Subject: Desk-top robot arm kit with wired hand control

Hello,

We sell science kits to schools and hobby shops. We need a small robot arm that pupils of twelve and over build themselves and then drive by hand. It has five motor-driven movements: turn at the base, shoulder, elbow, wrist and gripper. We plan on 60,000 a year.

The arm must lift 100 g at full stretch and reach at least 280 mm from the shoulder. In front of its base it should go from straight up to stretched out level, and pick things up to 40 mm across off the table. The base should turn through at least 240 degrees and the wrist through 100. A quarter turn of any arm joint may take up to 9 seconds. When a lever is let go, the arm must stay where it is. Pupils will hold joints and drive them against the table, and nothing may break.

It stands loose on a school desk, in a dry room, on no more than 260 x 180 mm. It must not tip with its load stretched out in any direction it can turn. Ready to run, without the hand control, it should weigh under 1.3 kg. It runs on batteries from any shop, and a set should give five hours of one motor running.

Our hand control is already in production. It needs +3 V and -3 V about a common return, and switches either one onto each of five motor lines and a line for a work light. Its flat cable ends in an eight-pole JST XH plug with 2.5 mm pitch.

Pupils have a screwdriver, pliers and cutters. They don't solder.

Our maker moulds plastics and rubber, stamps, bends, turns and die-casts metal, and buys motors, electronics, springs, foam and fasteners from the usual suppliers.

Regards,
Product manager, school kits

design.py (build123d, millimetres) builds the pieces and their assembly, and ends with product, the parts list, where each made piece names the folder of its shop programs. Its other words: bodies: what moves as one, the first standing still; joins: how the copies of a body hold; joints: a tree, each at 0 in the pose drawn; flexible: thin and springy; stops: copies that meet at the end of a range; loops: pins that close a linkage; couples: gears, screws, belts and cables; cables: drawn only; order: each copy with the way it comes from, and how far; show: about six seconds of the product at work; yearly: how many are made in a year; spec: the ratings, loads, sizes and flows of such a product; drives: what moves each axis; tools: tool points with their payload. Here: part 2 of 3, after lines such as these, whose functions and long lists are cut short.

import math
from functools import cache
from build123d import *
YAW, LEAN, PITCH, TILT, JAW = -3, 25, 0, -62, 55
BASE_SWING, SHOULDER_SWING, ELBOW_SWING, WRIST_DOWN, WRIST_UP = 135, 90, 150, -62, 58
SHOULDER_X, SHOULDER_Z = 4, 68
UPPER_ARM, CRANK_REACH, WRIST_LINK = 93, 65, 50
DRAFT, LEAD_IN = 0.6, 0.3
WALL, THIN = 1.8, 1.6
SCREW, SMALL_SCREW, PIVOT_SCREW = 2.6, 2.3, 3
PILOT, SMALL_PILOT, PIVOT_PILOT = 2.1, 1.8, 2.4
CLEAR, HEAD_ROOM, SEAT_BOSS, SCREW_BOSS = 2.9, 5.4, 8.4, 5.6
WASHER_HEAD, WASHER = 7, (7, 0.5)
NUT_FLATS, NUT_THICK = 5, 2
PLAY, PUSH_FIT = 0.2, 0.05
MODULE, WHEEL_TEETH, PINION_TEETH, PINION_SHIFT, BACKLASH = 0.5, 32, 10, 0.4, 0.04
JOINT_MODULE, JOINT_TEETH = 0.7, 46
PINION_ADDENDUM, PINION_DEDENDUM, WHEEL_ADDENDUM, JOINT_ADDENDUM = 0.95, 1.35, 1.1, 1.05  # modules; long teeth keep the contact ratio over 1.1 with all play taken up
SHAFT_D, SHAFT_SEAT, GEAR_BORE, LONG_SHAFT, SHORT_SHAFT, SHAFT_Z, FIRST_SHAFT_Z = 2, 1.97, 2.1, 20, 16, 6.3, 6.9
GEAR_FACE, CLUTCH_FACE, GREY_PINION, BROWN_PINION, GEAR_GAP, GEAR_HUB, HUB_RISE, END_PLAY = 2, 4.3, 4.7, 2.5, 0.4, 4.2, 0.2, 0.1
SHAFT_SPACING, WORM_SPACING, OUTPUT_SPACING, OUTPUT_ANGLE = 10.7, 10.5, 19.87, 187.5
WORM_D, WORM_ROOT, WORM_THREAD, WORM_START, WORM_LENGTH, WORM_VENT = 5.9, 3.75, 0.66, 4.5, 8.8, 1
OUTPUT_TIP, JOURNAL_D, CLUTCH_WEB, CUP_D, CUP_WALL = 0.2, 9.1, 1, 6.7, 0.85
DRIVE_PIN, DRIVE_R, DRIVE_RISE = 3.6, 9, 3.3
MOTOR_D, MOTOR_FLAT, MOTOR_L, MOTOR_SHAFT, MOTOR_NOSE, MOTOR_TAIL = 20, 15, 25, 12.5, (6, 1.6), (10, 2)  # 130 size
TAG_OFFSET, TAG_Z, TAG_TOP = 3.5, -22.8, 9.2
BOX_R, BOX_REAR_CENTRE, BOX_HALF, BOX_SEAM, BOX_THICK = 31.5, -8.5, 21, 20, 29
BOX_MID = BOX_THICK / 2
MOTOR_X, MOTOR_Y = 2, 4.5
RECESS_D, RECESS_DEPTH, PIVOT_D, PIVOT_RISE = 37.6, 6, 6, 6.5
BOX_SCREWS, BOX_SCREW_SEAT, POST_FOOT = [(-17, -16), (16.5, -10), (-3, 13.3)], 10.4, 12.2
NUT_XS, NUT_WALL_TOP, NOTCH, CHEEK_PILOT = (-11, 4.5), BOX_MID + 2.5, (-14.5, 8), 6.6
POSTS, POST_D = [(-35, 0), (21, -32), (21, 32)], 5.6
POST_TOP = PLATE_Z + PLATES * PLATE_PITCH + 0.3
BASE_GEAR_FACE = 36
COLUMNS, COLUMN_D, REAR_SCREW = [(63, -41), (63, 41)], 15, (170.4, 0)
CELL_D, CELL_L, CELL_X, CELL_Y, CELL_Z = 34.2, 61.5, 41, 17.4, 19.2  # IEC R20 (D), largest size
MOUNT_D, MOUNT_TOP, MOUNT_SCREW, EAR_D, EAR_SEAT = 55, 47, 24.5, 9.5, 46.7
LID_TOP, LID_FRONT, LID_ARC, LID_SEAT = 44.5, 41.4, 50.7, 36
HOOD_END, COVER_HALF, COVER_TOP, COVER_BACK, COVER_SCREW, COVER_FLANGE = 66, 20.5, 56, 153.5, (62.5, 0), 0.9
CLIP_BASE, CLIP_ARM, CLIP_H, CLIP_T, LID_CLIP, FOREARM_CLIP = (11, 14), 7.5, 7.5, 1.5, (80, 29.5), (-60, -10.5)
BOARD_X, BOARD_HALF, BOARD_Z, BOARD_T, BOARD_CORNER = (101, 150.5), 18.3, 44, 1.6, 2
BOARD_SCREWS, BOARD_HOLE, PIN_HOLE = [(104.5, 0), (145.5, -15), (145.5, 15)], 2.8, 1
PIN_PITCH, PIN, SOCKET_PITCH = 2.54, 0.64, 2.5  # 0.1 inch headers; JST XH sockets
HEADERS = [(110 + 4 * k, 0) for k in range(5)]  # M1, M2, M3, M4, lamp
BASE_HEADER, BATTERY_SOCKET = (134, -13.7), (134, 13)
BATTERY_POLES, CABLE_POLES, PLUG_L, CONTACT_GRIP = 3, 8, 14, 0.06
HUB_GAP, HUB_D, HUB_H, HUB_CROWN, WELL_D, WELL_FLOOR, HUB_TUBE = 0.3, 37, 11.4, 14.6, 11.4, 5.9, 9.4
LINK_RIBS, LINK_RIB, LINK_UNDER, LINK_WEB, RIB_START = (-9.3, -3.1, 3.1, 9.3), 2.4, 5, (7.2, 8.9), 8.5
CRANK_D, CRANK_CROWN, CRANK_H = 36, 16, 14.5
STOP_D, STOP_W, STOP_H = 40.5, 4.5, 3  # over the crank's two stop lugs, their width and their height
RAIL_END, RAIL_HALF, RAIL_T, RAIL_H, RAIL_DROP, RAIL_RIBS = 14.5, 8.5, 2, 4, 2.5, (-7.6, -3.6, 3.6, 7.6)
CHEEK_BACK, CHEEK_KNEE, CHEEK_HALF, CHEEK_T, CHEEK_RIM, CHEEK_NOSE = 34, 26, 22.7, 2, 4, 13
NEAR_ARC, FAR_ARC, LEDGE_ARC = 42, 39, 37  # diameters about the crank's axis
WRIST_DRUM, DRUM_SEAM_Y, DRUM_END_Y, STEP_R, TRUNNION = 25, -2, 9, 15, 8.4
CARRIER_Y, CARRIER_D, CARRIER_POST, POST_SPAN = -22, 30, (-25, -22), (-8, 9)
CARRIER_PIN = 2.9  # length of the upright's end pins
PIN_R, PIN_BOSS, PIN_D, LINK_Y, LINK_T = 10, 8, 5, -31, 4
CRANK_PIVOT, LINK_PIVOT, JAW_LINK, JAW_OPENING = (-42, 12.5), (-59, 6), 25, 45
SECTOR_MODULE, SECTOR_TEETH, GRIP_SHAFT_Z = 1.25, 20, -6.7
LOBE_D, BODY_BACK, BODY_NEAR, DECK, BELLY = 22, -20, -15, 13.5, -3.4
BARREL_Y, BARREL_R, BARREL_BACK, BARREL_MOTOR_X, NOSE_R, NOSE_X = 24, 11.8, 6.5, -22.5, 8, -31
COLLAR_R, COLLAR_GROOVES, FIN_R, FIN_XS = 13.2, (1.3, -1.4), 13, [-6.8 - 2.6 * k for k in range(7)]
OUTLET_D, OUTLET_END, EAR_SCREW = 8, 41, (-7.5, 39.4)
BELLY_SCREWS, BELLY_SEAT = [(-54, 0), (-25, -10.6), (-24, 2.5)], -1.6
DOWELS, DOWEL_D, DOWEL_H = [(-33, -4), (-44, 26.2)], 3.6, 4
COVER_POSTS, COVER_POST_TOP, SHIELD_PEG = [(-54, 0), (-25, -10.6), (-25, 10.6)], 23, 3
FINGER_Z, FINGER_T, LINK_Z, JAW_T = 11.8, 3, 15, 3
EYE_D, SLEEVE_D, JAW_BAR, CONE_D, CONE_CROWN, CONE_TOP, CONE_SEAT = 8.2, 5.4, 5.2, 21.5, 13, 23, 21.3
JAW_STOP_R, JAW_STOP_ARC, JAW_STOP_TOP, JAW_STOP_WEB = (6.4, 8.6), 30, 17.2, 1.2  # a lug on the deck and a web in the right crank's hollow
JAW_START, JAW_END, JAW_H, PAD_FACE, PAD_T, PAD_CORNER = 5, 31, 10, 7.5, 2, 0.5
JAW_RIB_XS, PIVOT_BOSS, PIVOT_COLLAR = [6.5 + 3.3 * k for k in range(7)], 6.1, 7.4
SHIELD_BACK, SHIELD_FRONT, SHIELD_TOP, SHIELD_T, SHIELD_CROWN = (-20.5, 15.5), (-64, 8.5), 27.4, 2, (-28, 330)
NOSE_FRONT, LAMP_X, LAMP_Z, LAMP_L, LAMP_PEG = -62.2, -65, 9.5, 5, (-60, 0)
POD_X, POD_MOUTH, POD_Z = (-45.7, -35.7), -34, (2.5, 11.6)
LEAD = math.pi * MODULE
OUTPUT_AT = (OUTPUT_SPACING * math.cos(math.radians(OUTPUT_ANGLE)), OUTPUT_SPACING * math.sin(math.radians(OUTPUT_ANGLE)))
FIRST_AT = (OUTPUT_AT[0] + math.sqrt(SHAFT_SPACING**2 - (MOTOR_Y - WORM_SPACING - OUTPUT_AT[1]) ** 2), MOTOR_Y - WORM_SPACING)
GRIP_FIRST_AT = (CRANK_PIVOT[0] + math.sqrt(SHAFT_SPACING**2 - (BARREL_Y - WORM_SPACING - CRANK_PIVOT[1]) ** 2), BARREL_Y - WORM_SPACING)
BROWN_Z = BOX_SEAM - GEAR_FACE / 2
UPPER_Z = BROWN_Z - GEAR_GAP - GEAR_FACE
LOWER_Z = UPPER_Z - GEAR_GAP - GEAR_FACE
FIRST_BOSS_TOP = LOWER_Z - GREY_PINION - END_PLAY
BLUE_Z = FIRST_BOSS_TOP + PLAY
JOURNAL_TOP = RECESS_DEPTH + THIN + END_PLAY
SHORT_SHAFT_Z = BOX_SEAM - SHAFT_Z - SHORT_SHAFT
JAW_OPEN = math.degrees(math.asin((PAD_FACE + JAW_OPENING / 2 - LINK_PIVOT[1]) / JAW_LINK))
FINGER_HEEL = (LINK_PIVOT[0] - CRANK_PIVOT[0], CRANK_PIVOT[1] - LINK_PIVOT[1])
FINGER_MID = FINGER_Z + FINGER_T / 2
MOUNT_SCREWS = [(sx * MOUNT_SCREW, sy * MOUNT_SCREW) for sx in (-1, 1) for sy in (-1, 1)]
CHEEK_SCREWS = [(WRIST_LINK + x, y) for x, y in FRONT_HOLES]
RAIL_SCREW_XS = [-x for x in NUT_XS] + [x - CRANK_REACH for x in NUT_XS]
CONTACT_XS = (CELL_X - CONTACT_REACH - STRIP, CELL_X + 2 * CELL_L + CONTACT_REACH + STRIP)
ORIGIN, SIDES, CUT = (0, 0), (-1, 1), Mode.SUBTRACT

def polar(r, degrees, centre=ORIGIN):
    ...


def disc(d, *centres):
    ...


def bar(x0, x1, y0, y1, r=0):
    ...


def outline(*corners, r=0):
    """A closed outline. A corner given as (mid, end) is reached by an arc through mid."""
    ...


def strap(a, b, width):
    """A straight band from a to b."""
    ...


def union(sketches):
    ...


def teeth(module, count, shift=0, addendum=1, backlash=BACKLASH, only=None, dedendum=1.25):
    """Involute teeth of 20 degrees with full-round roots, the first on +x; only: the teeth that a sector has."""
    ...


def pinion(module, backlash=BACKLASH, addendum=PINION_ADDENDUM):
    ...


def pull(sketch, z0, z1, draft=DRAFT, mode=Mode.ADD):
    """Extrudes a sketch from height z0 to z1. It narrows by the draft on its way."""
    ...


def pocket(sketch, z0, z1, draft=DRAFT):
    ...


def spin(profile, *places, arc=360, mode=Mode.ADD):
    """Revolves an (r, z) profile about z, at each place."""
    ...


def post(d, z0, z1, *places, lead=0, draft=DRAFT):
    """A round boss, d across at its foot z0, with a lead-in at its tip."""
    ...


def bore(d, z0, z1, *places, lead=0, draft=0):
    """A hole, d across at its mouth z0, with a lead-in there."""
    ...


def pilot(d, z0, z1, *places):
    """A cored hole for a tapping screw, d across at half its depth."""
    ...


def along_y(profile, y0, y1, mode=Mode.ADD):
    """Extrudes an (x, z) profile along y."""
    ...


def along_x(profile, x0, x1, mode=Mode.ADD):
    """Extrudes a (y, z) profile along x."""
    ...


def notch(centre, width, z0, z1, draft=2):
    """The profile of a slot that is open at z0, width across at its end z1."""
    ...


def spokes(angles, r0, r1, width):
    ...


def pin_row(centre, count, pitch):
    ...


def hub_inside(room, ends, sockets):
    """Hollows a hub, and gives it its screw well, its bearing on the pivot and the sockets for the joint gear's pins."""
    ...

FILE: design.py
@cache
def make_upper_arm_link():
    r, ends, edge, well = HUB_D / 2, [ORIGIN, (UPPER_ARM, 0)], LINK_RIBS[-1] + LINK_RIB / 2, WELL_D / 2 + THIN
    dome = outline((0, 0), (r, 0), (r - 0.05, 1.5), ((r - 4, 7.8), (HUB_CROWN / 2, HUB_H)), (0, HUB_H))
    room = outline((0, 0), (r - WALL, 0), (r - WALL - 0.05, 1.2), ((r - 5.3, 6.5), (well + 0.15, HUB_H - WALL)), (well, WELL_FLOOR - THIN), (0, WELL_FLOOR - THIN))
    with BuildPart() as link:
        post(HUB_D + 0.9, LINK_UNDER, 0, *ends)
        pull(bar(RIB_START, UPPER_ARM - RIB_START, -edge - 0.1, edge + 0.1), 0, LINK_UNDER, mode=Mode.INTERSECT)
        pull(bar(RIB_START + 3, UPPER_ARM - RIB_START - 3, -edge, edge), LINK_UNDER, LINK_WEB[1])
        pull(union([bar(RIB_START, UPPER_ARM - RIB_START, y - LINK_RIB / 2, y + LINK_RIB / 2) for y in LINK_RIBS]), LINK_UNDER, HUB_H)
        pocket(union([bar(r + 0.6, UPPER_ARM - r - 0.6, a + LINK_RIB / 2, b - LINK_RIB / 2) for a, b in zip(LINK_RIBS, LINK_RIBS[1:])]), LINK_UNDER, LINK_WEB[0])
        spin(dome, *ends)
        # Three shallow flutes on each dome, and a slotted tab for the wires
        for place in (Rot(0, 0, 180), Pos(UPPER_ARM, 0)):
            flutes = union([place * bar(9.5, 16.4 - abs(y) / 6, y - 1.1, y + 1.1, 1) for y in (-6, 0, 6)])
            sunk = place * Pos(0, 0, -0.7) * Rot(0, 0, 90) * Solid.revolve(Plane.XZ * dome.face(), 360, Axis.Z)
            add([Solid.extrude(f, (0, 0, HUB_H + 1)) - sunk for f in flutes.faces()], mode=CUT)
        middle = UPPER_ARM / 2
        pull(bar(middle - 9.5, middle + 9.5, -edge - 3.8, -edge + 0.5, 1), LINK_UNDER, LINK_UNDER + 2.5, 0)
        pocket(union([bar(middle + side * 2, middle + side * 7, -edge - 2.4, -edge - 0.6, 0.8) for side in SIDES]), LINK_UNDER, LINK_UNDER + 2.5, 0)
        hub_inside(room, ends, [(x, side * DRIVE_R) for x, _ in ends for side in SIDES])
    return link.part


def rail_profile(low, high):
    """The rail from the side, between two heights over its underside. It drops between the gearboxes."""
    path = [(RAIL_END, 0), (-RAIL_END - 1.5, 0), (-RAIL_END - 4.5, -RAIL_DROP), (RAIL_END + 4.5 - CRANK_REACH, -RAIL_DROP), (RAIL_END + 1.5 - CRANK_REACH, 0), (-CRANK_REACH - RAIL_END, 0)]
    return outline(*[(x, z + low) for x, z in path], *[(x, z + high) for x, z in reversed(path)])


@cache
def make_forearm_rail():
    with BuildPart() as rail:
        along_y(rail_profile(0, RAIL_T), -RAIL_HALF, RAIL_HALF)
        for y in RAIL_RIBS:
            along_y(rail_profile(RAIL_T, RAIL_H), y - 0.9, y + 0.9)
        along_y(rail_profile(RAIL_T, RAIL_H) & bar(RAIL_SCREW_XS[3] + 4, RAIL_SCREW_XS[1] - 4, -9, 9), -0.8, 0.8)
        pull(bar(-CRANK_REACH - RAIL_END - 1, RAIL_END + 1, -RAIL_HALF, RAIL_HALF) & bar(-CRANK_REACH - RAIL_END, RAIL_END, -RAIL_HALF, RAIL_HALF, 1.5), -RAIL_DROP, RAIL_H, DRAFT, Mode.INTERSECT)
        bore(CLEAR, RAIL_T, 0, *[(x, 0) for x in RAIL_SCREW_XS])
    return rail.part


def cheek_plan(inset, tip, arc):
    """A cheek from the wrist axis back to an arc on the gearbox; tip is the front end of its upper edge."""
    half, back = CHEEK_HALF - inset, CHEEK_BACK - inset
    x, y = tip[0] + 0.3 * inset, tip[1] - inset
    plan = outline((x, -y), (CHEEK_KNEE + 0.2 * inset, -half), (back, -half), (back, half), (CHEEK_KNEE + 0.2 * inset, half), (x, y))
    return plan - disc(arc + 2 * inset, (WRIST_LINK, 0))


def stop_band():
    return bar(-STOP_W / 2, STOP_W / 2, -STOP_D, STOP_D)


def stop_ledge():
    """The wrist's end stop, about the crank's axis: a lug of the crank meets each of its ends."""
    sector = outline(ORIGIN, polar(NEAR_ARC, 90 - WRIST_DOWN), polar(NEAR_ARC, 270 - WRIST_UP))
    return ((disc(NEAR_ARC + WALL) - disc(LEDGE_ARC)) & sector) - [Rot(0, 0, -tilt) * stop_band() for tilt in (WRIST_DOWN, WRIST_UP)]


@cache
def make_near_cheek():
    tip, seam, seat = polar(CHEEK_NOSE, 110), -BOX_MID - DRUM_SEAM_Y, -CARRIER_Y - BOX_MID + 1.2
    with BuildPart() as cheek:
        pull(cheek_plan(0, tip, NEAR_ARC) + disc(2 * CHEEK_NOSE), 0, CHEEK_RIM)
        pull(Pos(WRIST_LINK, 0) * stop_ledge(), 0, STOP_H)
        pocket(cheek_plan(WALL, tip, NEAR_ARC) - disc(2 * CHEEK_NOSE) - bar(0, CHEEK_BACK, -0.9, 0.9), CHEEK_RIM, CHEEK_T, 0)
        pocket(disc(2 * (CHEEK_NOSE - WALL)) - disc(HUB_TUBE), CHEEK_RIM, CHEEK_T, 0)
        post(PIVOT_D, CHEEK_RIM, seat, lead=LEAD_IN)
        post(WRIST_DRUM, 0, seam)
        bore(WRIST_DRUM - 2 * WALL, seam, 0, draft=DRAFT)
        post(SCREW_BOSS + 0.2, 0, seam)
        pilot(PILOT, seat, seat - 7)
        pilot(PILOT, seam, seam + 11)
        bore(CLEAR, CHEEK_T, 0, *CHEEK_SCREWS)
    return cheek.part


@cache
def make_far_cheek():
    tip, end, seam = (5.5, 16.5), DRUM_END_Y - BOX_MID, DRUM_SEAM_Y - BOX_MID
    fan = outline(ORIGIN, polar(30, -50), (30, 0), polar(30, 50))
    with BuildPart() as cheek:
        pull(cheek_plan(0, tip, FAR_ARC), 0, CHEEK_RIM)
        pocket(cheek_plan(WALL, tip, FAR_ARC) - disc(2 * (STEP_R + WALL)) - bar(0, CHEEK_BACK, -0.9, 0.9), CHEEK_RIM, CHEEK_T, 0)
        # It steps inward, round the gripper's motor barrel
        pull(disc(2 * STEP_R + 4) & fan, 0, end - WALL)
        bore(2 * STEP_R + 0.2, CHEEK_RIM, end, draft=DRAFT)
        post(WRIST_DRUM, end, seam)
        bore(WRIST_DRUM - 2 * WALL, seam, end - WALL, draft=DRAFT)
        post(TRUNNION, end, -1, lead=LEAD_IN)
        post(TRUNNION, end - WALL, seam)
        bore(HEAD_ROOM + 0.2, -1, seam + 2, draft=DRAFT)
        bore(CLEAR, seam + 2, seam)
        bore(CLEAR, CHEEK_T, 0, *CHEEK_SCREWS)
    return cheek.part


def link_pins(foot, shoulder):
    """Two posts that carry the wrist links."""
    pins = [(0, -PIN_R), (0, PIN_R)]
    post(PIN_BOSS + 0.2, foot, shoulder, *pins)
    post(PIN_D, shoulder, shoulder + LINK_T + PLAY, *pins, lead=LEAD_IN)
    pilot(PILOT, shoulder + LINK_T + PLAY, shoulder - 2.5, *pins)
    return pins


@cache
def make_wrist_crank():
    r, crown, shoulder, well = CRANK_D / 2, CRANK_CROWN / 2, -LINK_Y - BOX_MID - HUB_GAP, WELL_D / 2 + THIN
    slope = [(r, 0), (r - 0.05, 2), (crown, CRANK_H - 2), (crown - 0.05, CRANK_H)]
    room = outline((0, 0), (r - WALL, 0), (r - WALL - 0.05, 1.3), (well + 0.15, CRANK_H - 3.6), (well, WELL_FLOOR - THIN), (0, WELL_FLOOR - THIN))
    with BuildPart() as crank:
        spin(outline((0, 0), *slope, (0, CRANK_H)))
        for side in SIDES:
            rib = outline((side * (r - 1.5), 1), (side * (r - 0.7), 2), (side * (r - 0.8), 3.7), (side * (crown - 0.2), CRANK_H - 0.8), (side * (crown - 1.5), CRANK_H - 0.8), (side * (crown - 1.5), 9))
            for y in (-3.6, 0, 3.6):
                along_y(rib, y - 0.9, y + 0.9)
        pull(disc(STOP_D) & stop_band(), 0, STOP_H)
        pins = link_pins(2, shoulder)
        hub_inside(room, [ORIGIN], [(-DRIVE_R, 0), (DRIVE_R, 0)])
        bore(4.8, 2, shoulder - 4, *pins, draft=DRAFT)
    return crank.part


@cache
def make_wrist_link():
    ends = [ORIGIN, (WRIST_LINK, 0)]
    with BuildPart() as link:
        pull(bar(0, WRIST_LINK, -2.1, 2.1), 0, LINK_T - 0.8)
        pocket(bar(PIN_BOSS / 2 + 1, WRIST_LINK - PIN_BOSS / 2 - 1, -1, 1, 0.9), LINK_T - 0.8, LINK_T - 1.6, 0)
        post(PIN_BOSS, 0, LINK_T, *ends)
        bore(PIN_D + PLAY, 0, LINK_T, *ends, lead=LEAD_IN, draft=DRAFT)
    return link.part


@cache
def make_carrier():
    half, web, x, (low, high) = 3.2, 0.6, CARRIER_POST[0], POST_SPAN
    upright = Pos(x, 0, 0) * Rot(-90, 0, 0)
    with BuildPart() as carrier:
        for side in SIDES:
            post(CARRIER_D, 0, side * half)
            pull(bar(x, -10, side * 4, side * 8), 0, 2.2, 0)
            pull(bar(x, -10, side * 4, side * 8), 0, -2.2, 0)
        pocket(disc(CARRIER_D - 2 * WALL) - bar(-CARRIER_D, CARRIER_D, -0.5, 0.5), half, half - 0.6, 0)
        pocket(disc(21) - disc(18.6), half, half - 1, 0)
        pocket(disc(CARRIER_D - 2 * WALL) - disc(11.5), -half, web)
        # The upright is caught by its end pins between the gripper's halves
        foot, head = low - CARRIER_PIN, high + CARRIER_PIN
        spin(outline((0, foot), (2 - LEAD_IN, foot), (2, foot + LEAD_IN), (2, low + END_PLAY), (3.4, low + END_PLAY), (3.4, high - END_PLAY), (2, high - END_PLAY), (2, head - 0.8), (1.2, head), (0, head)), upright)
        pocket(bar(x - 1.2, x + 1.2, low + 1.5, high - 1.5, 1), -3.5, 1.2)
        pins = link_pins(1, CARRIER_Y - LINK_Y)
        bore(4.6, web, CARRIER_Y - LINK_Y - 4, *pins, draft=DRAFT)
        bore(WASHER_HEAD + 1, half, 1)
        bore(PIVOT_D + PLAY, -half, 1, lead=LEAD_IN, draft=DRAFT)
    return carrier.part


# Gripper
LOBES = [(CRANK_PIVOT[0], side * CRANK_PIVOT[1]) for side in SIDES]
LUGS = [(LINK_PIVOT[0], side * LINK_PIVOT[1]) for side in SIDES]


def body_plan(inset=0):
    core = bar(CRANK_PIVOT[0] - 8 + inset, CRANK_PIVOT[0] + 1, -CRANK_PIVOT[1], CRANK_PIVOT[1])
    return disc(LOBE_D - 2 * inset, *LOBES) + core + bar(CRANK_PIVOT[0] - 3, BODY_BACK - inset, BODY_NEAR + inset, BARREL_Y - inset, 3 - inset)


def barrel(up):
    """Where half of the motor barrel is turned: about a line along x, above or below the seam."""
    return Location(Plane((0, BARREL_Y, 0), x_dir=(0, up, 0), z_dir=(1, 0, 0)))


def crosswise(up):
    """The same about the wrist axis."""
    return Location(Plane((0, 0, 0), x_dir=(-up, 0, 0), z_dir=(0, 1, 0)))


def barrel_outside(up):
    grooves = [p for x in COLLAR_GROOVES for p in ((COLLAR_R, x + 0.5), (COLLAR_R - 0.35, x), (COLLAR_R, x - 0.5))]
    fins = [p for x in FIN_XS for p in ((BARREL_R, x + 0.8), (FIN_R, x + 0.55), (FIN_R, x - 0.55), (BARREL_R, x - 0.8))]
    spin(outline((0, BARREL_BACK), (COLLAR_R - 3, BARREL_BACK - 0.3), (COLLAR_R, BARREL_BACK - 2.6), *grooves, (COLLAR_R, -4), (BARREL_R, -4.6), *fins, (BARREL_R, BARREL_MOTOR_X - 1.6), (NOSE_R, BARREL_MOTOR_X - 3),
                 (NOSE_R, NOSE_X), (polar(NOSE_R, -45, (0, NOSE_X)), (0, NOSE_X - NOSE_R))), barrel(up), arc=180)
    spin(outline((0, DRUM_END_Y + PLAY), (6, DRUM_END_Y + 0.4), (6, BARREL_Y), (OUTLET_D / 2, BARREL_Y + 0.1), (OUTLET_D / 2, OUTLET_END - 0.1), (0, OUTLET_END)), crosswise(up), arc=180)
    pull(disc(SCREW_BOSS + 0.4, EAR_SCREW) + bar(EAR_SCREW[0] - 2, 0, BARREL_Y + 10, EAR_SCREW[1] - 1), 0, 2 * up)


def barrel_inside(up):
    r, tail, chamber = MOTOR_D / 2 + 0.15, BARREL_MOTOR_X + MOTOR_L + 0.1, NOSE_R - THIN
    spin(outline((0, tail + 2.3), (MOTOR_TAIL[0] / 2 + 0.05, tail + 2.2), (MOTOR_TAIL[0] / 2 + 0.05, tail + 0.1), (r, tail), (r, BARREL_MOTOR_X), (MOTOR_NOSE[0] / 2 + 0.05, BARREL_MOTOR_X - 0.15),
                 (MOTOR_NOSE[0] / 2 + 0.05, BARREL_MOTOR_X - 1.6), (chamber, BARREL_MOTOR_X - 1.7), (chamber, NOSE_X), (polar(chamber, -45, (0, NOSE_X)), (0, NOSE_X - chamber))), barrel(up), arc=180, mode=CUT)
    spin(outline((0, DRUM_END_Y), (TRUNNION / 2 + 0.1, DRUM_END_Y), (TRUNNION / 2 + 0.1, BARREL_Y), (2.6, BARREL_Y + 1), (2.6, OUTLET_END + 1), (0, OUTLET_END + 1)), crosswise(up), arc=180, mode=CUT)
    # Pads on the motor's flats
    for x in (BARREL_MOTOR_X + 4, BARREL_MOTOR_X + 15):
        along_x(disc(2 * r + 1, (BARREL_Y, 0)) & bar(0, 2 * BARREL_Y, up * (MOTOR_FLAT / 2 + 0.05), up * 2 * r), x - 0.7, x + 0.7)


def jaw_stop():
    """The jaws' end stop, about the right crank's axis. It spans all that the linkage could open further, so the crank cannot be fitted on its wrong side"""
    (inner, outer), face = JAW_STOP_R, 180 - JAW_OPEN
    return (disc(2 * outer) - disc(2 * inner)) & outline(ORIGIN, polar(2 * outer, face - JAW_STOP_ARC), polar(2 * outer, face))


@cache
def make_gripper_top():
    ceiling, thrust, (x0, x1) = DECK - THIN, BOX_SEAM - JOURNAL_TOP + END_PLAY, POD_X
    near_lobe, far_lobe = LOBES
    with BuildPart() as top:
        pull(body_plan(), 0, DECK)
        barrel_outside(1)
        pull(bar(FIN_XS[-1], -4, BARREL_Y - 1.5, BARREL_Y + 1.5), BARREL_R - 1, FIN_R + 0.1, 0)
        # Ribbed pods on the two lobes
        pull(bar(x0, x1, POD_MOUTH, near_lobe[1] - 5), *POD_Z)
        pocket(union([bar(x - 0.6, x + 0.6, POD_MOUTH - 1, near_lobe[1] - 11.5) for x in (x0 + 2.5, x0 + 5, x0 + 7.5)]), DECK, POD_Z[1] - 0.6, 0)
        pull(bar(-47.5, -40.5, far_lobe[1] + 5, far_lobe[1] + 17.5), 0, DECK - 3)
        pocket(union([bar(x - 0.5, x + 0.5, far_lobe[1] + 11.5, far_lobe[1] + 19) for x in (-45.3, -42.7)]), DECK, DECK - 3.7, 0)
        pocket(body_plan(THIN), 0, ceiling)
        pocket(Pos(*DOWELS[1]) * bar(-(DOWEL_D + PLAY) / 2, (DOWEL_D + PLAY) / 2, -2.2, 2.2), 0, DECK - 5.2)  # slot for the far dowel
        add(pod_core(), mode=CUT)
        barrel_inside(1)
        spin(outline((0, 2.4), (COLLAR_R - 1.2, 2.2), (COLLAR_R - 1.2, -2), (0, -2.2)), barrel(1), arc=180, mode=CUT)  # way for the motor's leads
        # Cap over the carrier's upright, nose with the link lugs, posts for the shield
        pull(strap(CARRIER_POST, (CARRIER_POST[0], BODY_NEAR + 1), 6), POST_SPAN[1] + 0.9, DECK)
        spin(outline((0, POST_SPAN[1]), (5, POST_SPAN[1]), (5, POST_SPAN[1] + 0.9), (4.9, DECK - 1), (3.2, DECK), (3.1, DECK + 1), (0, DECK + 1.2)), CARRIER_POST)
        bore(4.2, POST_SPAN[1], POST_SPAN[1] + CARRIER_PIN + 0.5, CARRIER_POST, lead=LEAD_IN)
        pull(disc(EYE_D, *LUGS) + bar(NOSE_FRONT, LINK_PIVOT[0] + 1, -LINK_PIVOT[1], LINK_PIVOT[1]) + bar(LINK_PIVOT[0], -49, -4.5, 4.5), FINGER_Z, FINGER_Z + FINGER_T, 0)
        bore(SLEEVE_D + PLAY, FINGER_Z, FINGER_Z + FINGER_T, *LUGS, lead=LEAD_IN)
        bore(2, FINGER_Z + FINGER_T, FINGER_Z, LAMP_PEG, lead=0.2)
        post(5.2, ceiling, 0, *BELLY_SCREWS)
        pull(bar(BELLY_SCREWS[0][0], -49.2, -0.8, 0.8) + bar(-50.3, -49, -4.6, 4.6), ceiling, 0)
        pull(union([bar(x - 1.7, BODY_BACK, y - 3, y + 1.7) for x, y in BELLY_SCREWS[1:]]) & body_plan(0.8), ceiling, 0)
        pilot(SMALL_PILOT, 0, 10, *BELLY_SCREWS)
        post(DOWEL_D + 2.8, ceiling, 0, DOWELS[0])
        bore(DOWEL_D + PLAY, 0, ceiling, DOWELS[0], lead=LEAD_IN, draft=DRAFT)
        post(5.4, DECK, COVER_POST_TOP, *COVER_POSTS)
        bore(SHIELD_PEG - PUSH_FIT, COVER_POST_TOP, COVER_POST_TOP - 3, *COVER_POSTS[:2], lead=LEAD_IN)
        bore(SHIELD_PEG - 0.5, COVER_POST_TOP - 3, DECK, *COVER_POSTS[:2], draft=DRAFT)
        bore(3.3, COVER_POST_TOP, ceiling, COVER_POSTS[2], lead=LEAD_IN, draft=DRAFT)
        bore(SMALL_SCREW + 0.3, 2, 0, EAR_SCREW)
        # Bearings of the two cranks and of the rear shaft
        post(12.8, DECK, LINK_Z - END_PLAY, near_lobe)
        pull(disc(18.4, far_lobe) + disc(5, GRIP_FIRST_AT), DECK, LINK_Z - 0.4, 0)
        post(11.6, DECK, LINK_Z - END_PLAY, far_lobe, draft=0)
        pull(Pos(*far_lobe) * jaw_stop(), LINK_Z - 0.4, JAW_STOP_TOP)
        bore(15.4, ceiling, thrust, far_lobe)
        bore(JOURNAL_D + PLAY, thrust, LINK_Z, far_lobe, lead=0.2)
        post(SLEEVE_D, LINK_Z - END_PLAY, CONE_SEAT, near_lobe, lead=LEAD_IN)
        post(PIVOT_BOSS + 0.4, ceiling, 4, near_lobe)
        pilot(PIVOT_PILOT, CONE_SEAT, 4, near_lobe)
        post(4.6, ceiling, BOX_SEAM - FIRST_BOSS_TOP, GRIP_FIRST_AT)
        bore(SHAFT_D + 0.05, BOX_SEAM - FIRST_BOSS_TOP, GRIP_SHAFT_Z + LONG_SHAFT + 0.3, GRIP_FIRST_AT, lead=LEAD_IN)
    return top.part


def pod_core(past=0):
    """The hollow of the near pod, which opens sideways."""
    rim = Pos(0, POD_MOUTH - past, 0) * (Plane.XZ * bar(POD_X[0] + 1.4, POD_X[1] - 1.4, POD_Z[0] + 1.4, POD_Z[1] - WALL).face())
    core = Solid.extrude(rim, (0, 10.4 + past, 0))
    return core.draft([f for f in core.faces() if abs(f.normal_at().Y) < 0.5], Plane((0, POD_MOUTH, 0), z_dir=(0, 1, 0)), 1)


@cache
def make_gripper_bottom():
    floor, low = BELLY + THIN, POST_SPAN[0]
    far_lobe, leg = LOBES[1], BELLY_SCREWS[1]
    with BuildPart() as bottom:
        pull(body_plan() + disc(SEAT_BOSS - 1.4, BELLY_SCREWS[0]) + bar(BELLY_SCREWS[0][0], -49, -2.5, 2.5), 0, BELLY)
        spin(outline((0, BELLY), (LOBE_D / 2 - 0.8, BELLY), (6.5, BELLY - 4), (0, BELLY - 4)), *LOBES)
        pocket(union([Pos(*lobe) * spokes(range(0, 360, 45), 7.1, 9, 1.5) for lobe in LOBES]), BELLY - 4, BELLY - 2.2, 0)
        barrel_outside(-1)
        pull(bar(-47.5, -40.5, far_lobe[1] + 5, far_lobe[1] + 17.5), 0, -2.5, 0)
        post(5.4, BELLY, -9, GRIP_FIRST_AT, lead=0.5)
        pocket(body_plan(THIN), 0, floor, 0)
        spin(outline((0, floor), (LOBE_D / 2 - 2, floor), (5.8, floor - 4), (0, floor - 4)), *LOBES, mode=CUT)
        barrel_inside(-1)
        # Leg and cap under the carrier's upright
        pull(disc(SEAT_BOSS, leg) + strap(leg, (leg[0], BODY_NEAR + 0.05), 6.2), BELLY, low - 3.8)
        pull(strap(leg, CARRIER_POST, 6), low - 0.5, low - 3.8)
        spin(outline((0, low), (5, low), (5, low - 0.5), (4.95, low - 3.5), (4.4, low - 4), (0, low - 4)), CARRIER_POST)
        bore(4.2, low, low - CARRIER_PIN - END_PLAY, CARRIER_POST, lead=LEAD_IN)
        # Two dowels find the top half before the shaft and the carrier's pin do
        post(DOWEL_D, floor, DOWEL_H, DOWELS[0], lead=0.8)
        post(DOWEL_D, 0, DOWEL_H, DOWELS[1], lead=0.8)
        # Screw seats and shaft seats
        post(SCREW_BOSS, floor, 0, *BELLY_SCREWS[1:])
        bore(4.8, low - 3.8, BELLY_SEAT - 0.4, leg, draft=DRAFT)
        bore(4.7, BELLY, BELLY_SEAT - 0.4, BELLY_SCREWS[0], BELLY_SCREWS[2])
        bore(SMALL_SCREW + 0.3, BELLY, 0, *BELLY_SCREWS)
        post(5.2, -2, -6, EAR_SCREW)
        pilot(SMALL_PILOT, 0, -6, EAR_SCREW)
        post(4.1, floor - 4, BOX_SEAM - BROWN_Z + END_PLAY, far_lobe)
        bore(GEAR_BORE, BOX_SEAM - BROWN_Z + END_PLAY, SHORT_SHAFT_Z - END_PLAY, far_lobe, lead=0.2)  # its floor backs the shaft while the output gear is pressed on
        post(4.6, floor - 2, -GEAR_FACE / 2 - HUB_RISE - PLAY, GRIP_FIRST_AT)
        bore(SHAFT_SEAT, -GEAR_FACE / 2 - HUB_RISE - PLAY, GRIP_SHAFT_Z, GRIP_FIRST_AT, lead=LEAD_IN)
    return bottom.part


def pivot_boss(z0, z1, place):
    """A stepped boss that takes the tip of a jaw's pivot screw."""
    post(PIVOT_COLLAR, z0, z0 + math.copysign(3, z1 - z0), place)
    post(PIVOT_BOSS, z0, z1, place, lead=0.5)


def jaw_crank(sector, web=None):
    """What the two toothed cranks share: a ribbed cone, a toothed sector and an arm along +x. web: what stays standing in the cone's hollow."""
    top, r, crown = LINK_Z + JAW_T, CONE_D / 2, CONE_CROWN / 2
    pull(teeth(SECTOR_MODULE, SECTOR_TEETH, backlash=0.12, only=sector) + bar(0, JAW_LINK, -2.8, 2.8) + disc(EYE_D, (JAW_LINK, 0)), LINK_Z, top)
    spin(outline((0, top), (r - 0.3, top), (crown, CONE_TOP), (0, CONE_TOP)))
    rib = outline((crown - 1, top), (r - 0.1, top), (r - 0.2, top + 0.5), (crown + 1.2, CONE_TOP - 0.8), (crown - 1, CONE_TOP - 0.8))
    add([Rot(0, 0, 22.5 + 45 * k) * Solid.extrude(Pos(0, -0.8, 0) * (Plane.XZ * rib.face()), (0, 1.6, 0)) for k in range(8)])
    room = outline((6, LINK_Z), (r - 1.7, LINK_Z), (r - 1.8, top - 0.6), (7.1, CONE_TOP - 2.8), (6.1, CONE_TOP - 2.8))
    hollow = Solid.revolve(Plane.XZ * room.face(), 360, Axis.Z)
    add(hollow - web if web else hollow, mode=CUT)
    pocket(bar(r + 2, JAW_LINK - 5.5, -1.2, 1.2, 1.1), top, top - 1, 0)

@cache
def make_right_crank():
    pin, spline = (JAW_LINK, 0), BOX_SEAM - OUTPUT_TIP
    web = Plane.YZ * notch(JAW_STOP_WEB / 2, JAW_STOP_WEB, CONE_TOP, LINK_Z, DRAFT)  # meets the lug on the deck when the jaws are fully open
    with BuildPart() as crank:
        jaw_crank([4 + k for k in range(7)], Solid.extrude(web.face(), (CONE_D / 2, 0, 0)))
        bore(JOURNAL_D + 0.4, LINK_Z, spline - 2.8, lead=0.2, draft=DRAFT)
        pocket(pinion(JOINT_MODULE, -0.04, PINION_ADDENDUM + 0.1) + disc(6.3), spline - 2.8, spline)  # keyed on the output gear's teeth
        bore(7.5, CONE_TOP, CONE_SEAT)
        bore(SMALL_SCREW + 0.3, CONE_SEAT, spline)
        post(SLEEVE_D, LINK_Z, FINGER_Z - PLAY, pin, lead=LEAD_IN)
        pivot_boss(LINK_Z + JAW_T, CONE_TOP + 1.5, pin)
        pilot(PIVOT_PILOT, FINGER_Z - PLAY, CONE_TOP + 0.2, pin)
    return crank.part


@cache
def make_left_crank():
    with BuildPart() as crank:
        jaw_crank([9.5 + k for k in range(7)])
        bore(7.5, CONE_TOP, CONE_SEAT - PLAY)
        bore(SLEEVE_D + 0.25, LINK_Z, CONE_SEAT, lead=LEAD_IN, draft=DRAFT)
        pocket(disc(10.2) - disc(8), LINK_Z, CONE_SEAT - 2)
        bore(SLEEVE_D + PLAY, LINK_Z, LINK_Z + JAW_T, (JAW_LINK, 0), lead=LEAD_IN)
    return crank.part


JAW_ENDS = [ORIGIN, (JAW_LINK, 0)]


def jaw_link_plan():
    return disc(EYE_D, *JAW_ENDS) + bar(0, JAW_LINK, -JAW_BAR / 2, JAW_BAR / 2)


@cache
def make_upper_jaw_link():
    with BuildPart() as link:
        pull(jaw_link_plan(), LINK_Z, LINK_Z + JAW_T, 0)
        pocket(bar(5, JAW_LINK - 5, -1.4, 1.4, 1.3), LINK_Z + JAW_T, LINK_Z + JAW_T - 1, 0)
        bore(PIVOT_SCREW + 0.2, LINK_Z + JAW_T, LINK_Z, *JAW_ENDS, lead=0.2)
    return link.part


@cache
def make_lower_jaw_link():
    top = FINGER_Z - PLAY
    with BuildPart() as link:
        pull(jaw_link_plan(), top, top - JAW_T)
        pocket(bar(5, JAW_LINK - 5, -1.4, 1.4, 1.3), top, top - 1, 0)
        post(SLEEVE_D, top, LINK_Z, *JAW_ENDS, lead=LEAD_IN)
        for end, foot in zip(JAW_ENDS, (0, 3.5)):
            pivot_boss(top - JAW_T, foot, end)
            pilot(PIVOT_PILOT, LINK_Z, foot + 1.2, end)
    return link.part


def finger(side):
    """A finger about its link pin, pointing to +x; its back is toward side * y."""
    heel, face, low, high = (FINGER_HEEL[0], side * FINGER_HEEL[1]), PAD_T - PAD_FACE, FINGER_Z, FINGER_Z + FINGER_T
    back = lambda x: 3.6 - 5.2 * x / JAW_END
    spine = outline(*[(x, side * y) for x, y in ((0, -3), (JAW_START, face + 1), (JAW_END - 0.2, face + 1), (JAW_END - 1.5, back(JAW_END - 1.5)), (0, back(0)))])
    ribs = union([bar(x - 0.75, x + 0.75, side * (face + 1), side * (back(x) - 0.3)) for x in JAW_RIB_XS])
    for way in SIDES:
        pull(ribs, FINGER_MID, FINGER_MID + way * (JAW_H / 2 - 0.3))
    chamfer([e for e in edges().filter_by(Axis.X) if abs(e.center().Z - FINGER_MID) > 4 and side * e.center().Y > face + 1.5], 1.4)
    for way in SIDES:
        pull(disc(EYE_D, ORIGIN, heel) + strap(ORIGIN, heel, 6) + spine, FINGER_MID, FINGER_MID + way * FINGER_T / 2)
        pull(bar(JAW_START, JAW_END, side * face, side * (face + THIN)), FINGER_MID, FINGER_MID + way * JAW_H / 2)
    pocket(strap((heel[0] * 0.35, heel[1] * 0.35), (heel[0] * 0.65, heel[1] * 0.65), 3.2), high, high - 0.6, 0)
    bore(SLEEVE_D + PLAY, low, high, lead=LEAD_IN)
    return heel


@cache
def make_right_finger():
    with BuildPart() as part:
        bore(SLEEVE_D + PLAY, FINGER_Z + FINGER_T, FINGER_Z, finger(-1), lead=LEAD_IN)
    return part.part


@cache
def make_left_finger():
    with BuildPart() as part:
        heel = finger(1)
        post(SLEEVE_D, FINGER_Z + FINGER_T, LINK_Z + JAW_T + PLAY, heel, lead=LEAD_IN)
        pivot_boss(FINGER_Z, 3.5, heel)
        pilot(PIVOT_PILOT, LINK_Z + JAW_T + PLAY, 5, heel)
    return part.part


@cache
def make_finger_pad():
    with BuildPart() as pad:
        pull(bar(JAW_START, JAW_END, -JAW_H / 2, JAW_H / 2, PAD_CORNER), 0, PAD_T, 0)
    return pad.part


def shield_ball(depth):
    """The shield's crown is part of a sphere; this is that sphere, depth under its top face."""
    x, r = SHIELD_CROWN
    return Pos(x, 0, SHIELD_TOP - r) * Rot(90, 0, 0) * Solid.make_sphere(r - depth)


def shield_underside(point):
    x, r = SHIELD_CROWN
    return SHIELD_TOP - SHIELD_T - math.dist(point, (x, 0)) ** 2 / (2 * r)


@cache
def make_gripper_shield():
    (back, wide), (front, narrow) = SHIELD_BACK, SHIELD_FRONT
    with BuildPart() as shield:
        pull(outline((back, -wide), (back, wide), (front + 17, wide - 2.5), (front, narrow), (front, -narrow), (front + 17, 2.5 - wide), r=4), COVER_POST_TOP - 2, SHIELD_TOP + 1, 0)
        add(shield_ball(0), mode=Mode.INTERSECT)
        fillet(shield.faces().filter_by(GeomType.SPHERE).edges(), 1.1)
        add(shield_ball(SHIELD_T), mode=CUT)
        marks = bar(front + 6, front + 22, -0.9, 0.9) + union([disc(5.6, at) - (Pos(*at) * Rot(0, 0, 45) * bar(-4, 4, -0.6, 0.6)) for at in COVER_POSTS[1:]])
        add([Solid.extrude(Pos(0, 0, COVER_POST_TOP) * f, (0, 0, 9)) - shield_ball(0.4) for f in marks.faces()], mode=CUT)
        for at in COVER_POSTS:
            post(SHIELD_PEG + 1.4, shield_underside(at) + SHIELD_T / 2, COVER_POST_TOP, at)
        post(SHIELD_PEG, COVER_POST_TOP, COVER_POST_TOP - 2.7, *COVER_POSTS[:2], lead=LEAD_IN, draft=0)
        # The third peg is a spring blade: its barb catches under the gripper's deck, and lets go on a 60 degree ramp
        (x, y), catch = COVER_POSTS[2], DECK - THIN
        pull(bar(x - 0.1, x + 1.25, y - 0.9, y + 0.9), COVER_POST_TOP, catch - 2.3)
        along_y(outline((x + 0.8, catch + 0.3), (x + 2, catch - 0.4), (x + 2, catch - 0.9), (x + 1.1, catch - 2.3), (x + 0.8, catch - 2.3)), y - 0.7, y + 0.7)
    return shield.part


LAMP_AXIS = Pos(LAMP_X, 0, LAMP_Z) * Rot(0, -90, 0)


@cache
def make_lamp_holder():
    deck = FINGER_Z + FINGER_T
    with BuildPart() as holder:
        along_x(outline(*[polar(3.4, 60 * k, (0, LAMP_Z)) for k in range(6)]), LAMP_X, LAMP_X - LAMP_L)
        pull(bar(LAMP_X - 3, NOSE_FRONT - END_PLAY, -1.4, 1.4), FINGER_Z, deck, 0)  # butts against the gripper's nose
        pull(bar(LAMP_X - 3, LAMP_PEG[0] + 1.8, -1.4, 1.4), deck, deck + THIN, 0)
        pull(bar(LAMP_PEG[0] - 0.3, LAMP_PEG[0] + 1.7, -1.2, 1.2), deck + THIN, shield_underside(LAMP_PEG) - 0.3)  # the shield keeps it down
        post(2 + PUSH_FIT, deck, deck - 1.9, LAMP_PEG, lead=0.2, draft=0)
        bore(4, LAMP_L, 3, LAMP_AXIS, draft=14)
        bore(2.9, 0, 3, LAMP_AXIS)
        pocket(bar(LAMP_X - LAMP_L, LAMP_X, -0.6, 0.6), LAMP_Z - 3.4, LAMP_Z, 0)  # slit, so that it springs round a 3 mm LED
    return holder.part


# Bought parts: outside shapes only
def cross_recess(d, top):
    pocket(bar(-0.5 * d, 0.5 * d, -0.11 * d, 0.11 * d) + bar(-0.11 * d, 0.11 * d, -0.5 * d, 0.5 * d), top, top - 0.5 * d, 0)


@cache
def make_tapping_screw(d, length, flange=0):
    head, top = 0.95 * d, 0.83 * d
    rim = [(flange / 2, 0), (flange / 2, 0.6), (head, 0.6)] if flange else [(head, 0)]
    with BuildPart() as screw:
        spin(outline((0, -length), (0.1 * d, -length), (d / 2, 0.8 * d - length), (d / 2, 0), *rim, (head, 0.48 * d), ((0.84 * d, 0.69 * d), (0.63 * d, top)), (0, top)))
        cross_recess(d, top)
    return screw.part


@cache
def make_truss_screw(length):
    r, head, top = PIVOT_SCREW / 2, 3.45, 1.9  # JIS B 1122 truss head
    with BuildPart() as screw:
        spin(outline((0, -length), (0.3, -length), (r, 1.5 - length), (r, 0), (head, 0), (head, 0.5), ((2.7, 1.35), (1.7, top)), (0, top)))
        cross_recess(PIVOT_SCREW, top)
    return screw.part


@cache
def make_machine_screw():
    r, length, top = SCREW / 2, 6, 1.9
    with BuildPart() as screw:
        spin(outline((0, -length), (r - 0.3, -length), (r, 0.3 - length), (r, 0), (2.4, 0), (2.4, 0.9), ((2.1, 1.5), (1.5, top)), (0, top)))
        cross_recess(SCREW, top)
    return screw.part


@cache
def make_nut():
    with BuildPart() as nut:
        pull(outline(*[polar(NUT_FLATS / math.sqrt(3), 30 + 60 * k) for k in range(6)]), 0, NUT_THICK, 0)
        bore(SCREW, 0, NUT_THICK)
    return nut.part


@cache
def make_washer():
    with BuildPart() as washer:
        pull(disc(WASHER[0]) - disc(2.8), 0, WASHER[1], 0)
    return washer.part


@cache
def make_shaft(length):
    r = SHAFT_D / 2
    with BuildPart() as shaft:
        spin(outline((0, 0), (r - 0.2, 0), (r, 0.2), (r, length - 0.2), (r - 0.2, length), (0, length)))
    return shaft.part


@cache
def make_motor():
    flat = MOTOR_FLAT / 2
    with BuildPart() as motor:
        pull(disc(MOTOR_D) & bar(-MOTOR_D, MOTOR_D, -flat, flat), 0, -MOTOR_L, 0)
        fillet(motor.edges().group_by(Axis.Z)[-1], 0.8)
        post(MOTOR_NOSE[0], 0, MOTOR_NOSE[1], draft=0)
        post(MOTOR_TAIL[0], -MOTOR_L, -MOTOR_L - MOTOR_TAIL[1], lead=0.5, draft=0)
        along_y(union([bar(x - 1, x + 1, -16, -9, 0.9) for x in (-3.5, 3.5)]), flat, flat - 0.5, CUT)
        along_y(bar(-MOTOR_D / 2, MOTOR_D / 2, -20.2, -20), flat, flat - 0.3, CUT)
        # Two solder tags, with the 100 nF capacitor between them
        along_y(union([bar(side * TAG_OFFSET - 0.7, side * TAG_OFFSET + 0.7, TAG_Z - 0.2, TAG_Z + 0.2) for side in SIDES]), -flat, -TAG_TOP)
        along_y(disc(3.6, (0, TAG_Z + 0.8)) + bar(-TAG_OFFSET, TAG_OFFSET, TAG_Z - 0.2, TAG_Z + 0.2), -flat, -flat - 1)
        bore(SHAFT_D + 0.05, MOTOR_NOSE[1], -MOTOR_L - 1)
    return motor.part


@cache
def make_motor_shaft():
    with BuildPart() as shaft:
        post(SHAFT_D, -MOTOR_L - 0.9, MOTOR_SHAFT, lead=0.2, draft=0)
    return shaft.part


@cache
def make_cell():
    r = CELL_D / 2
    with BuildPart() as cell:
        spin(outline((0, 0), (r - 1, 0), (r, 1), (r, CELL_L - 2.5), (r - 1, CELL_L - 1.5), (4.7, CELL_L - 1.5), (4.5, CELL_L), (0, CELL_L)))
    return cell.part


@cache
def make_led():
    with BuildPart() as led:
        spin(outline((0, 0), (1.9, 0), (1.9, 1), (1.5, 1), (1.5, 3.66), (polar(1.5, 45, (0, 3.66)), (0, 5.16))))
        pull(bar(-1.5, 1.5, -0.25, 0.25), 0, -4, 0)
    return led.part


def square_pins(count, pitch, size=PIN):
    return union([bar(-size / 2, size / 2, y - size / 2, y + size / 2) for _, y in pin_row(ORIGIN, count, pitch)])


def pin_ends(count, pitch, z, size=PIN):
    """The same pins seen along x, at height z."""
    return union([bar(y - size / 2, y + size / 2, z - size / 2, z + size / 2) for _, y in pin_row(ORIGIN, count, pitch)])


@cache
def make_header():
    with BuildPart() as header:
        pull(bar(-PIN_PITCH / 2, PIN_PITCH / 2, -PIN_PITCH, PIN_PITCH), 0, PIN_PITCH, 0)
        pull(square_pins(2, PIN_PITCH), -3, PIN_PITCH + 6, 0)
    return header.part


@cache
def make_angled_header():
    with BuildPart() as header:
        pull(bar(-1.5 - PIN_PITCH, -1.5, -PIN_PITCH, PIN_PITCH), 0, PIN_PITCH, 0)
        pull(square_pins(2, PIN_PITCH), -3, PIN_PITCH / 2, 0)
        along_x(pin_ends(2, PIN_PITCH, PIN_PITCH / 2), PIN / 2, -7.5 - PIN_PITCH)
    return header.part


@cache
def make_plug():
    with BuildPart() as plug:
        pull(bar(-1.25, 1.25, -PIN_PITCH, PIN_PITCH), 0, PLUG_L, 0)
        pocket(square_pins(2, PIN_PITCH, PIN - CONTACT_GRIP), 0, 7, 0)
    return plug.part


def key_ribs(poles, width, top):
    """Seen along x: a JST XH plug has a rib over each outer pole, so that it goes in one way up only."""
    return union([bar(y - width / 2, y + width / 2, 5, top) for _, y in pin_row(ORIGIN, 2, SOCKET_PITCH * (poles - 1))])


@cache
def make_socket(poles):
    """A side-entry socket whose mouth faces +x. The two slots in its roof take the plug's key ribs."""
    half = SOCKET_PITCH * (poles - 1) / 2 + 2.45
    with BuildPart() as socket:
        pull(bar(2.2, 9.2, -half, half), 0, 6.1, 0)
        along_x(bar(0.8 - half, half - 0.8, 1, 5.2) + key_ribs(poles, 1.2, 6.1), 9.2, 4, CUT)
        pull(square_pins(poles, SOCKET_PITCH), -3.4, 3.1, 0)
        along_x(pin_ends(poles, SOCKET_PITCH, 3.1), -PIN / 2, 8.5)
    return socket.part


@cache
def make_battery_plug():
    half = SOCKET_PITCH * (BATTERY_POLES - 1) / 2 + 1.65
    with BuildPart() as plug:
        along_x(bar(-half, half, 1, 5.2) + key_ribs(BATTERY_POLES, 0.8, 5.6), 4, 11.5)
        along_x(bar(-half - 0.8, half + 0.8, 1, 5.6), 10.7, 11.5)
        along_x(pin_ends(BATTERY_POLES, SOCKET_PITCH, 3.1, PIN - CONTACT_GRIP), 4, 9, CUT)
    return plug.part


@cache
def make_wire_clip():
    with BuildPart() as clip:
        pull(disc(4.8) - disc(3.6) - bar(0, 3, -0.3, 0.3), -4, 4, 0)
    return clip.part


@cache
def make_cable_clip():
    """The leads run along x, and go in between the two lips at +y."""
    half, end, under = CLIP_BASE[0] / 2, CLIP_BASE[1] / 2, CLIP_H - CLIP_T
    with BuildPart() as clip:
        pull(bar(-half, half, -end, end, 0.5), 0, CLIP_T, 0)
        along_x(outline((0.5 - end, CLIP_T), (0.5 - end + CLIP_T, CLIP_T), (0.5 - end + CLIP_T, under), (end - 2.5, under), (end - 2, under - 1.5), (end - 0.5, under - 0.5), (end - 0.5, CLIP_H),
                        (1.3 - end, CLIP_H), (0.5 - end, CLIP_H - 0.8)), -CLIP_ARM / 2, CLIP_ARM / 2)
        along_x(outline((end - 3, CLIP_T), (end - 0.5, CLIP_T), (end - 1.7, CLIP_T + 2), (end - 2.5, CLIP_T + 2)), -CLIP_ARM / 2, CLIP_ARM / 2)
    return clip.part


# Where everything stands
GROUND, FLIP, FAR, NEAR = Location(), Rot(180, 0, 0), Rot(-90, 0, 0), Rot(90, 0, 0)
TABLE = Rot(0, 0, YAW)
SHOULDER = TABLE * Pos(SHOULDER_X, 0, SHOULDER_Z)
UPPER = SHOULDER * Rot(0, LEAN, 0)
FORE = UPPER * Pos(0, 0, UPPER_ARM) * Rot(0, PITCH - LEAN, 0)
WRIST = FORE * Pos(-CRANK_REACH - WRIST_LINK, 0, 0)
HAND = WRIST * Rot(0, TILT, 0)
CRANK = FORE * Pos(-CRANK_REACH, 0, 0) * Rot(0, TILT, 0)
ACROSS = Pos(0, -BOX_MID, 0) * FAR
AXES = ["base", "shoulder", "elbow", "wrist", "grip"]
GEARBOXES = [Pos(0, 0, BASE_GEAR_FACE) * Rot(0, 0, -90) * FLIP, SHOULDER * ACROSS, FORE * Rot(0, 180, 0) * ACROSS, FORE * Pos(-CRANK_REACH, 0, 0) * ACROSS]
JOINT_GEAR_TURNS = [-YAW, LEAN, LEAN - PITCH - 180, TILT]
GRIP_BOX = HAND * Pos(0, 0, BOX_SEAM) * FLIP
NEAR_CHEEK, FAR_CHEEK = WRIST * Pos(0, -BOX_MID, 0) * NEAR, WRIST * Pos(0, BOX_MID, 0) * FAR
LINK_EYES = [HAND * Pos(0, LINK_Y, side * PIN_R) * Rot(0, -TILT, 0) * NEAR for side in SIDES]
JAW_CRANKS = [HAND * Pos(*at) * Rot(0, 0, 180 - side * JAW) for side, at in zip(SIDES, LOBES)]
JAW_LINKS = [HAND * Pos(*at) * Rot(0, 0, 180 - side * JAW) for side, at in zip(SIDES, LUGS)]
FINGERS = [link * Pos(JAW_LINK, 0) * Rot(0, 0, side * JAW) for side, link in zip(SIDES, JAW_LINKS)]
BOARD = Pos(0, 0, BOARD_Z + BOARD_T)
PLUGS = [*[BOARD * Pos(x, y, PIN_PITCH) for x, y in HEADERS], BOARD * Pos(*BASE_HEADER) * Pos(-1.5 - PIN_PITCH, 0, PIN_PITCH / 2) * Rot(0, -90, 0)]
CABLE_CLIPS = [*[Pos(LID_CLIP[0], side * LID_CLIP[1], LID_TOP) * Rot(0, 0, 90 - 90 * side) for side in SIDES], FORE * Pos(FOREARM_CLIP[0], BOX_MID, FOREARM_CLIP[1]) * FAR * Rot(0, 0, 180)]
BATTERY_PLUG = BOARD * Pos(*BATTERY_SOCKET) * Rot(0, 0, 180)
CONTACTS = [Location(Plane((CONTACT_XS[0], side * CELL_Y, WALL), x_dir=(0, 1, 0), z_dir=(1, 0, 0))) for side in SIDES]
BRIDGE = Location(Plane((CONTACT_XS[1], 0, WALL), x_dir=(0, -1, 0), z_dir=(-1, 0, 0)))
CELLS = [Pos(CELL_X + (k + (side > 0)) * CELL_L, side * CELL_Y, CELL_Z) * Rot(0, -90 * side, 0) for side in SIDES for k in range(2)]


def at(frame, *point):
    return list((frame * Pos(*point)).position)


def way(frame, *direction):
    return list(Vector(at(frame, *direction)) - frame.position)


def meshed(turn, driver_teeth, driven_teeth, toward):
    """The turn of a gear that lies in direction toward from another, so that their teeth mesh."""
    return toward + 180 + 180 / driven_teeth - (turn - toward) * driver_teeth / driven_teeth


def gear_train(box, output_turn, output, first, motor):
    """Places of one drive's gears and motor, each turned into mesh with the one before."""
    toward, side = math.degrees(math.atan2(first[1] - output[1], first[0] - output[0])), math.copysign(1, first[1] - motor[1])
    lower = meshed(output_turn, WHEEL_TEETH, PINION_TEETH, toward)
    upper = meshed(lower, WHEEL_TEETH, PINION_TEETH, toward + 180)
    brown = meshed(upper, WHEEL_TEETH, PINION_TEETH, toward)
    tooth = motor[0] - first[0] - side * math.radians(brown + 90 * side) * MODULE * WHEEL_TEETH / 2
    case = box * Location(Plane((*motor, BOX_SEAM), x_dir=(0, side, 0), z_dir=(-1, 0, 0)))
    rotor = case * Rot(0, 0, -360 * (tooth - WORM_START) / LEAD % 360)
    stand = lambda where, z, turn: box * Pos(*where, z) * Rot(0, 0, turn % 360)
    return {"side": side, "output": stand(output, 0, output_turn), "clutch": stand(output, BLUE_Z, output_turn), "lower": stand(first, LOWER_Z, lower),
            "upper": stand(output, UPPER_Z, upper), "brown": stand(first, BROWN_Z, brown), "motor": case * Rot(0, 0, 90 + 90 * side), "rotor": rotor}


TRAINS = [gear_train(box, meshed(turn, JOINT_TEETH, PINION_TEETH, OUTPUT_ANGLE), OUTPUT_AT, FIRST_AT, (MOTOR_X, MOTOR_Y)) for box, turn in zip(GEARBOXES, JOINT_GEAR_TURNS)]
TRAINS.append(gear_train(GRIP_BOX, JAW - 180, (CRANK_PIVOT[0], -CRANK_PIVOT[1]), (GRIP_FIRST_AT[0], -GRIP_FIRST_AT[1]), (BARREL_MOTOR_X, -BARREL_Y)))
RAILS = [FORE * turn * Pos(0, 0, BOX_HALF) for turn in (GROUND, FLIP)]
HUB_SCREWS = [box * Pos(0, 0, -PIVOT_RISE) * FLIP for box in GEARBOXES]
FAR_HUB_SCREWS = [box * Pos(0, 0, BOX_THICK + PIVOT_RISE) for box in GEARBOXES]

# Fasteners: for each kind, its places by use
FASTENERS = {
    "Screw 2.6x10": {**{axis: [box * Pos(*p, BOX_SCREW_SEAT) * FLIP for p in BOX_SCREWS] for axis, box in zip(AXES, GEARBOXES)},
                     "retainer": [Pos(*p, POST_TOP + 2) for p in POSTS], "lid": [Pos(*p, LID_SEAT) for p in (*COLUMNS, REAR_SCREW)],
                     "drum": [WRIST * Pos(0, DRUM_SEAM_Y + 2, 0) * FAR]},
    "Screw 2.6x8": {"mount": [TABLE * Pos(*p, EAR_SEAT) for p in MOUNT_SCREWS], "near cheek": [NEAR_CHEEK * Pos(*p, CHEEK_T) for p in CHEEK_SCREWS],
                    "far cheek": [FAR_CHEEK * Pos(*p, CHEEK_T) for p in CHEEK_SCREWS], "board": [BOARD * Pos(*p) for p in BOARD_SCREWS]},
    "Washer-head screw": {"base": [HUB_SCREWS[0] * Pos(0, 0, WASHER[1])], "shoulder": [HUB_SCREWS[1]], "elbow": [HUB_SCREWS[2]], "wrist": [HUB_SCREWS[3]],
                          "far shoulder": [FAR_HUB_SCREWS[1]], "far elbow": [FAR_HUB_SCREWS[2]], "carrier": [WRIST * Pos(0, CARRIER_Y - 1.2, 0) * NEAR],
                          "carrier pins": [eye * Pos(0, 0, LINK_T + PLAY) for eye in LINK_EYES], "crank pins": [eye * Pos(WRIST_LINK, 0, LINK_T + PLAY) for eye in LINK_EYES],
                          "cover": [Pos(*COVER_SCREW, COVER_TOP)]},
    "Screw 2.3x7": {"belly": [HAND * Pos(*p, BELLY_SEAT - 0.4) * FLIP for p in BELLY_SCREWS], "ear": [HAND * Pos(*EAR_SCREW, 2)], "crank": [JAW_CRANKS[1] * Pos(0, 0, CONE_SEAT)]},
    "Screw 3x16": {"crank": [JAW_CRANKS[0] * Pos(0, 0, CONE_SEAT)], "left": [JAW_LINKS[0] * Pos(0, 0, LINK_Z + JAW_T)], "right": [JAW_LINKS[1] * Pos(0, 0, LINK_Z + JAW_T)]},
    "Screw 3x11": {"left": [FINGERS[0] * Pos(0, 0, LINK_Z + JAW_T)], "right": [FINGERS[1] * Pos(0, 0, LINK_Z + JAW_T)],
                   "left heel": [JAW_CRANKS[0] * Pos(JAW_LINK, 0, LINK_Z + JAW_T + PLAY)], "right heel": [JAW_CRANKS[1] * Pos(JAW_LINK, 0, FINGER_Z - PLAY) * FLIP]},
    "Machine screw": {"mount": [TABLE * Pos(SHOULDER_X + x, 0, MOUNT_TOP - 2 - WASHER[1]) * FLIP for x in NUT_XS],
                      "top rail": [RAILS[0] * Pos(x, 0, RAIL_T) for x in RAIL_SCREW_XS], "bottom rail": [RAILS[1] * Pos(x, 0, RAIL_T) for x in RAIL_SCREW_XS]},
    "Washer": {"base": [HUB_SCREWS[0]], "mount": [TABLE * Pos(SHOULDER_X + x, 0, MOUNT_TOP - 2) * FLIP for x in NUT_XS]},
    "Nut": {axis: [box * Pos(x, side * (BOX_HALF - THIN + 0.05), BOX_MID) * Rot(90 * side, 0, 0) for side in SIDES for x in NUT_XS] for axis, box in zip(AXES, GEARBOXES)},
    "Long shaft": {**{axis: [box * Pos(*FIRST_AT, FIRST_SHAFT_Z)] for axis, box in zip(AXES, GEARBOXES)}, "grip": [HAND * Pos(*GRIP_FIRST_AT, GRIP_SHAFT_Z)],
                   **{f"{axis} output": [box * Pos(*OUTPUT_AT, SHAFT_Z)] for axis, box in zip(AXES, GEARBOXES)}},
}


def places(kind):
    return [place for group in FASTENERS[kind].values() for place in group]


def named(kind, *uses):
    """The names of the copies that serve these uses."""
    every = [use for use, group in FASTENERS[kind].items() for _ in group]
    return [f"{kind}-{k + 1}" for k, use in enumerate(every) if use in uses]


# Leads. They hang loose and slide through the clips as the arm moves; here each point stays with one body
# A route is a list of (body, frame, point); its wires run side by side along it.
def run(route, offset=(0, 0)):
    points = [Vector(at(frame, *p)) for _, frame, p in route]
    stops, across = [], Vector(0.1, 1, 0.1)
    for k, (body, _, _) in enumerate(route):
        legs = [(b - a).normalized() for a, b in zip(points[max(k - 1, 0):k + 1], points[max(k - 1, 0) + 1:k + 2])]
        heading = sum(legs, Vector()).normalized()
        across = (across - heading * across.dot(heading)).normalized()
        stops.append([body, list(points[k] + across * offset[0] + heading.cross(across) * offset[1]), list(heading)])
    return stops


def on(body, frame, *points):
    return [(body, frame, p) for p in points]


def stop(body, frame, point, heading):
    return [body, at(frame, *point), way(frame, *heading)]


def motor_tag(k, body, side):
    return stop(body, TRAINS[k]["motor"], (side * TAG_OFFSET, -TAG_TOP, TAG_Z), (0, -1, 0))


def out_of_gearbox(k, body, side):
    return [motor_tag(k, body, side), stop(body, TRAINS[k]["motor"], (side * TAG_OFFSET, -14, TAG_Z), (0, -1, 0))]


def into_plug(k, side, rise=5):
    return [stop("base", PLUGS[k], (0, side * PIN_PITCH / 2, z), (0, 0, -1)) for z in (PLUG_L + rise, PLUG_L)]


def through_clip(y, z):
    return on("base", GROUND, *[(LID_CLIP[0] + x, y, z) for x in (-9, 0, 11)])
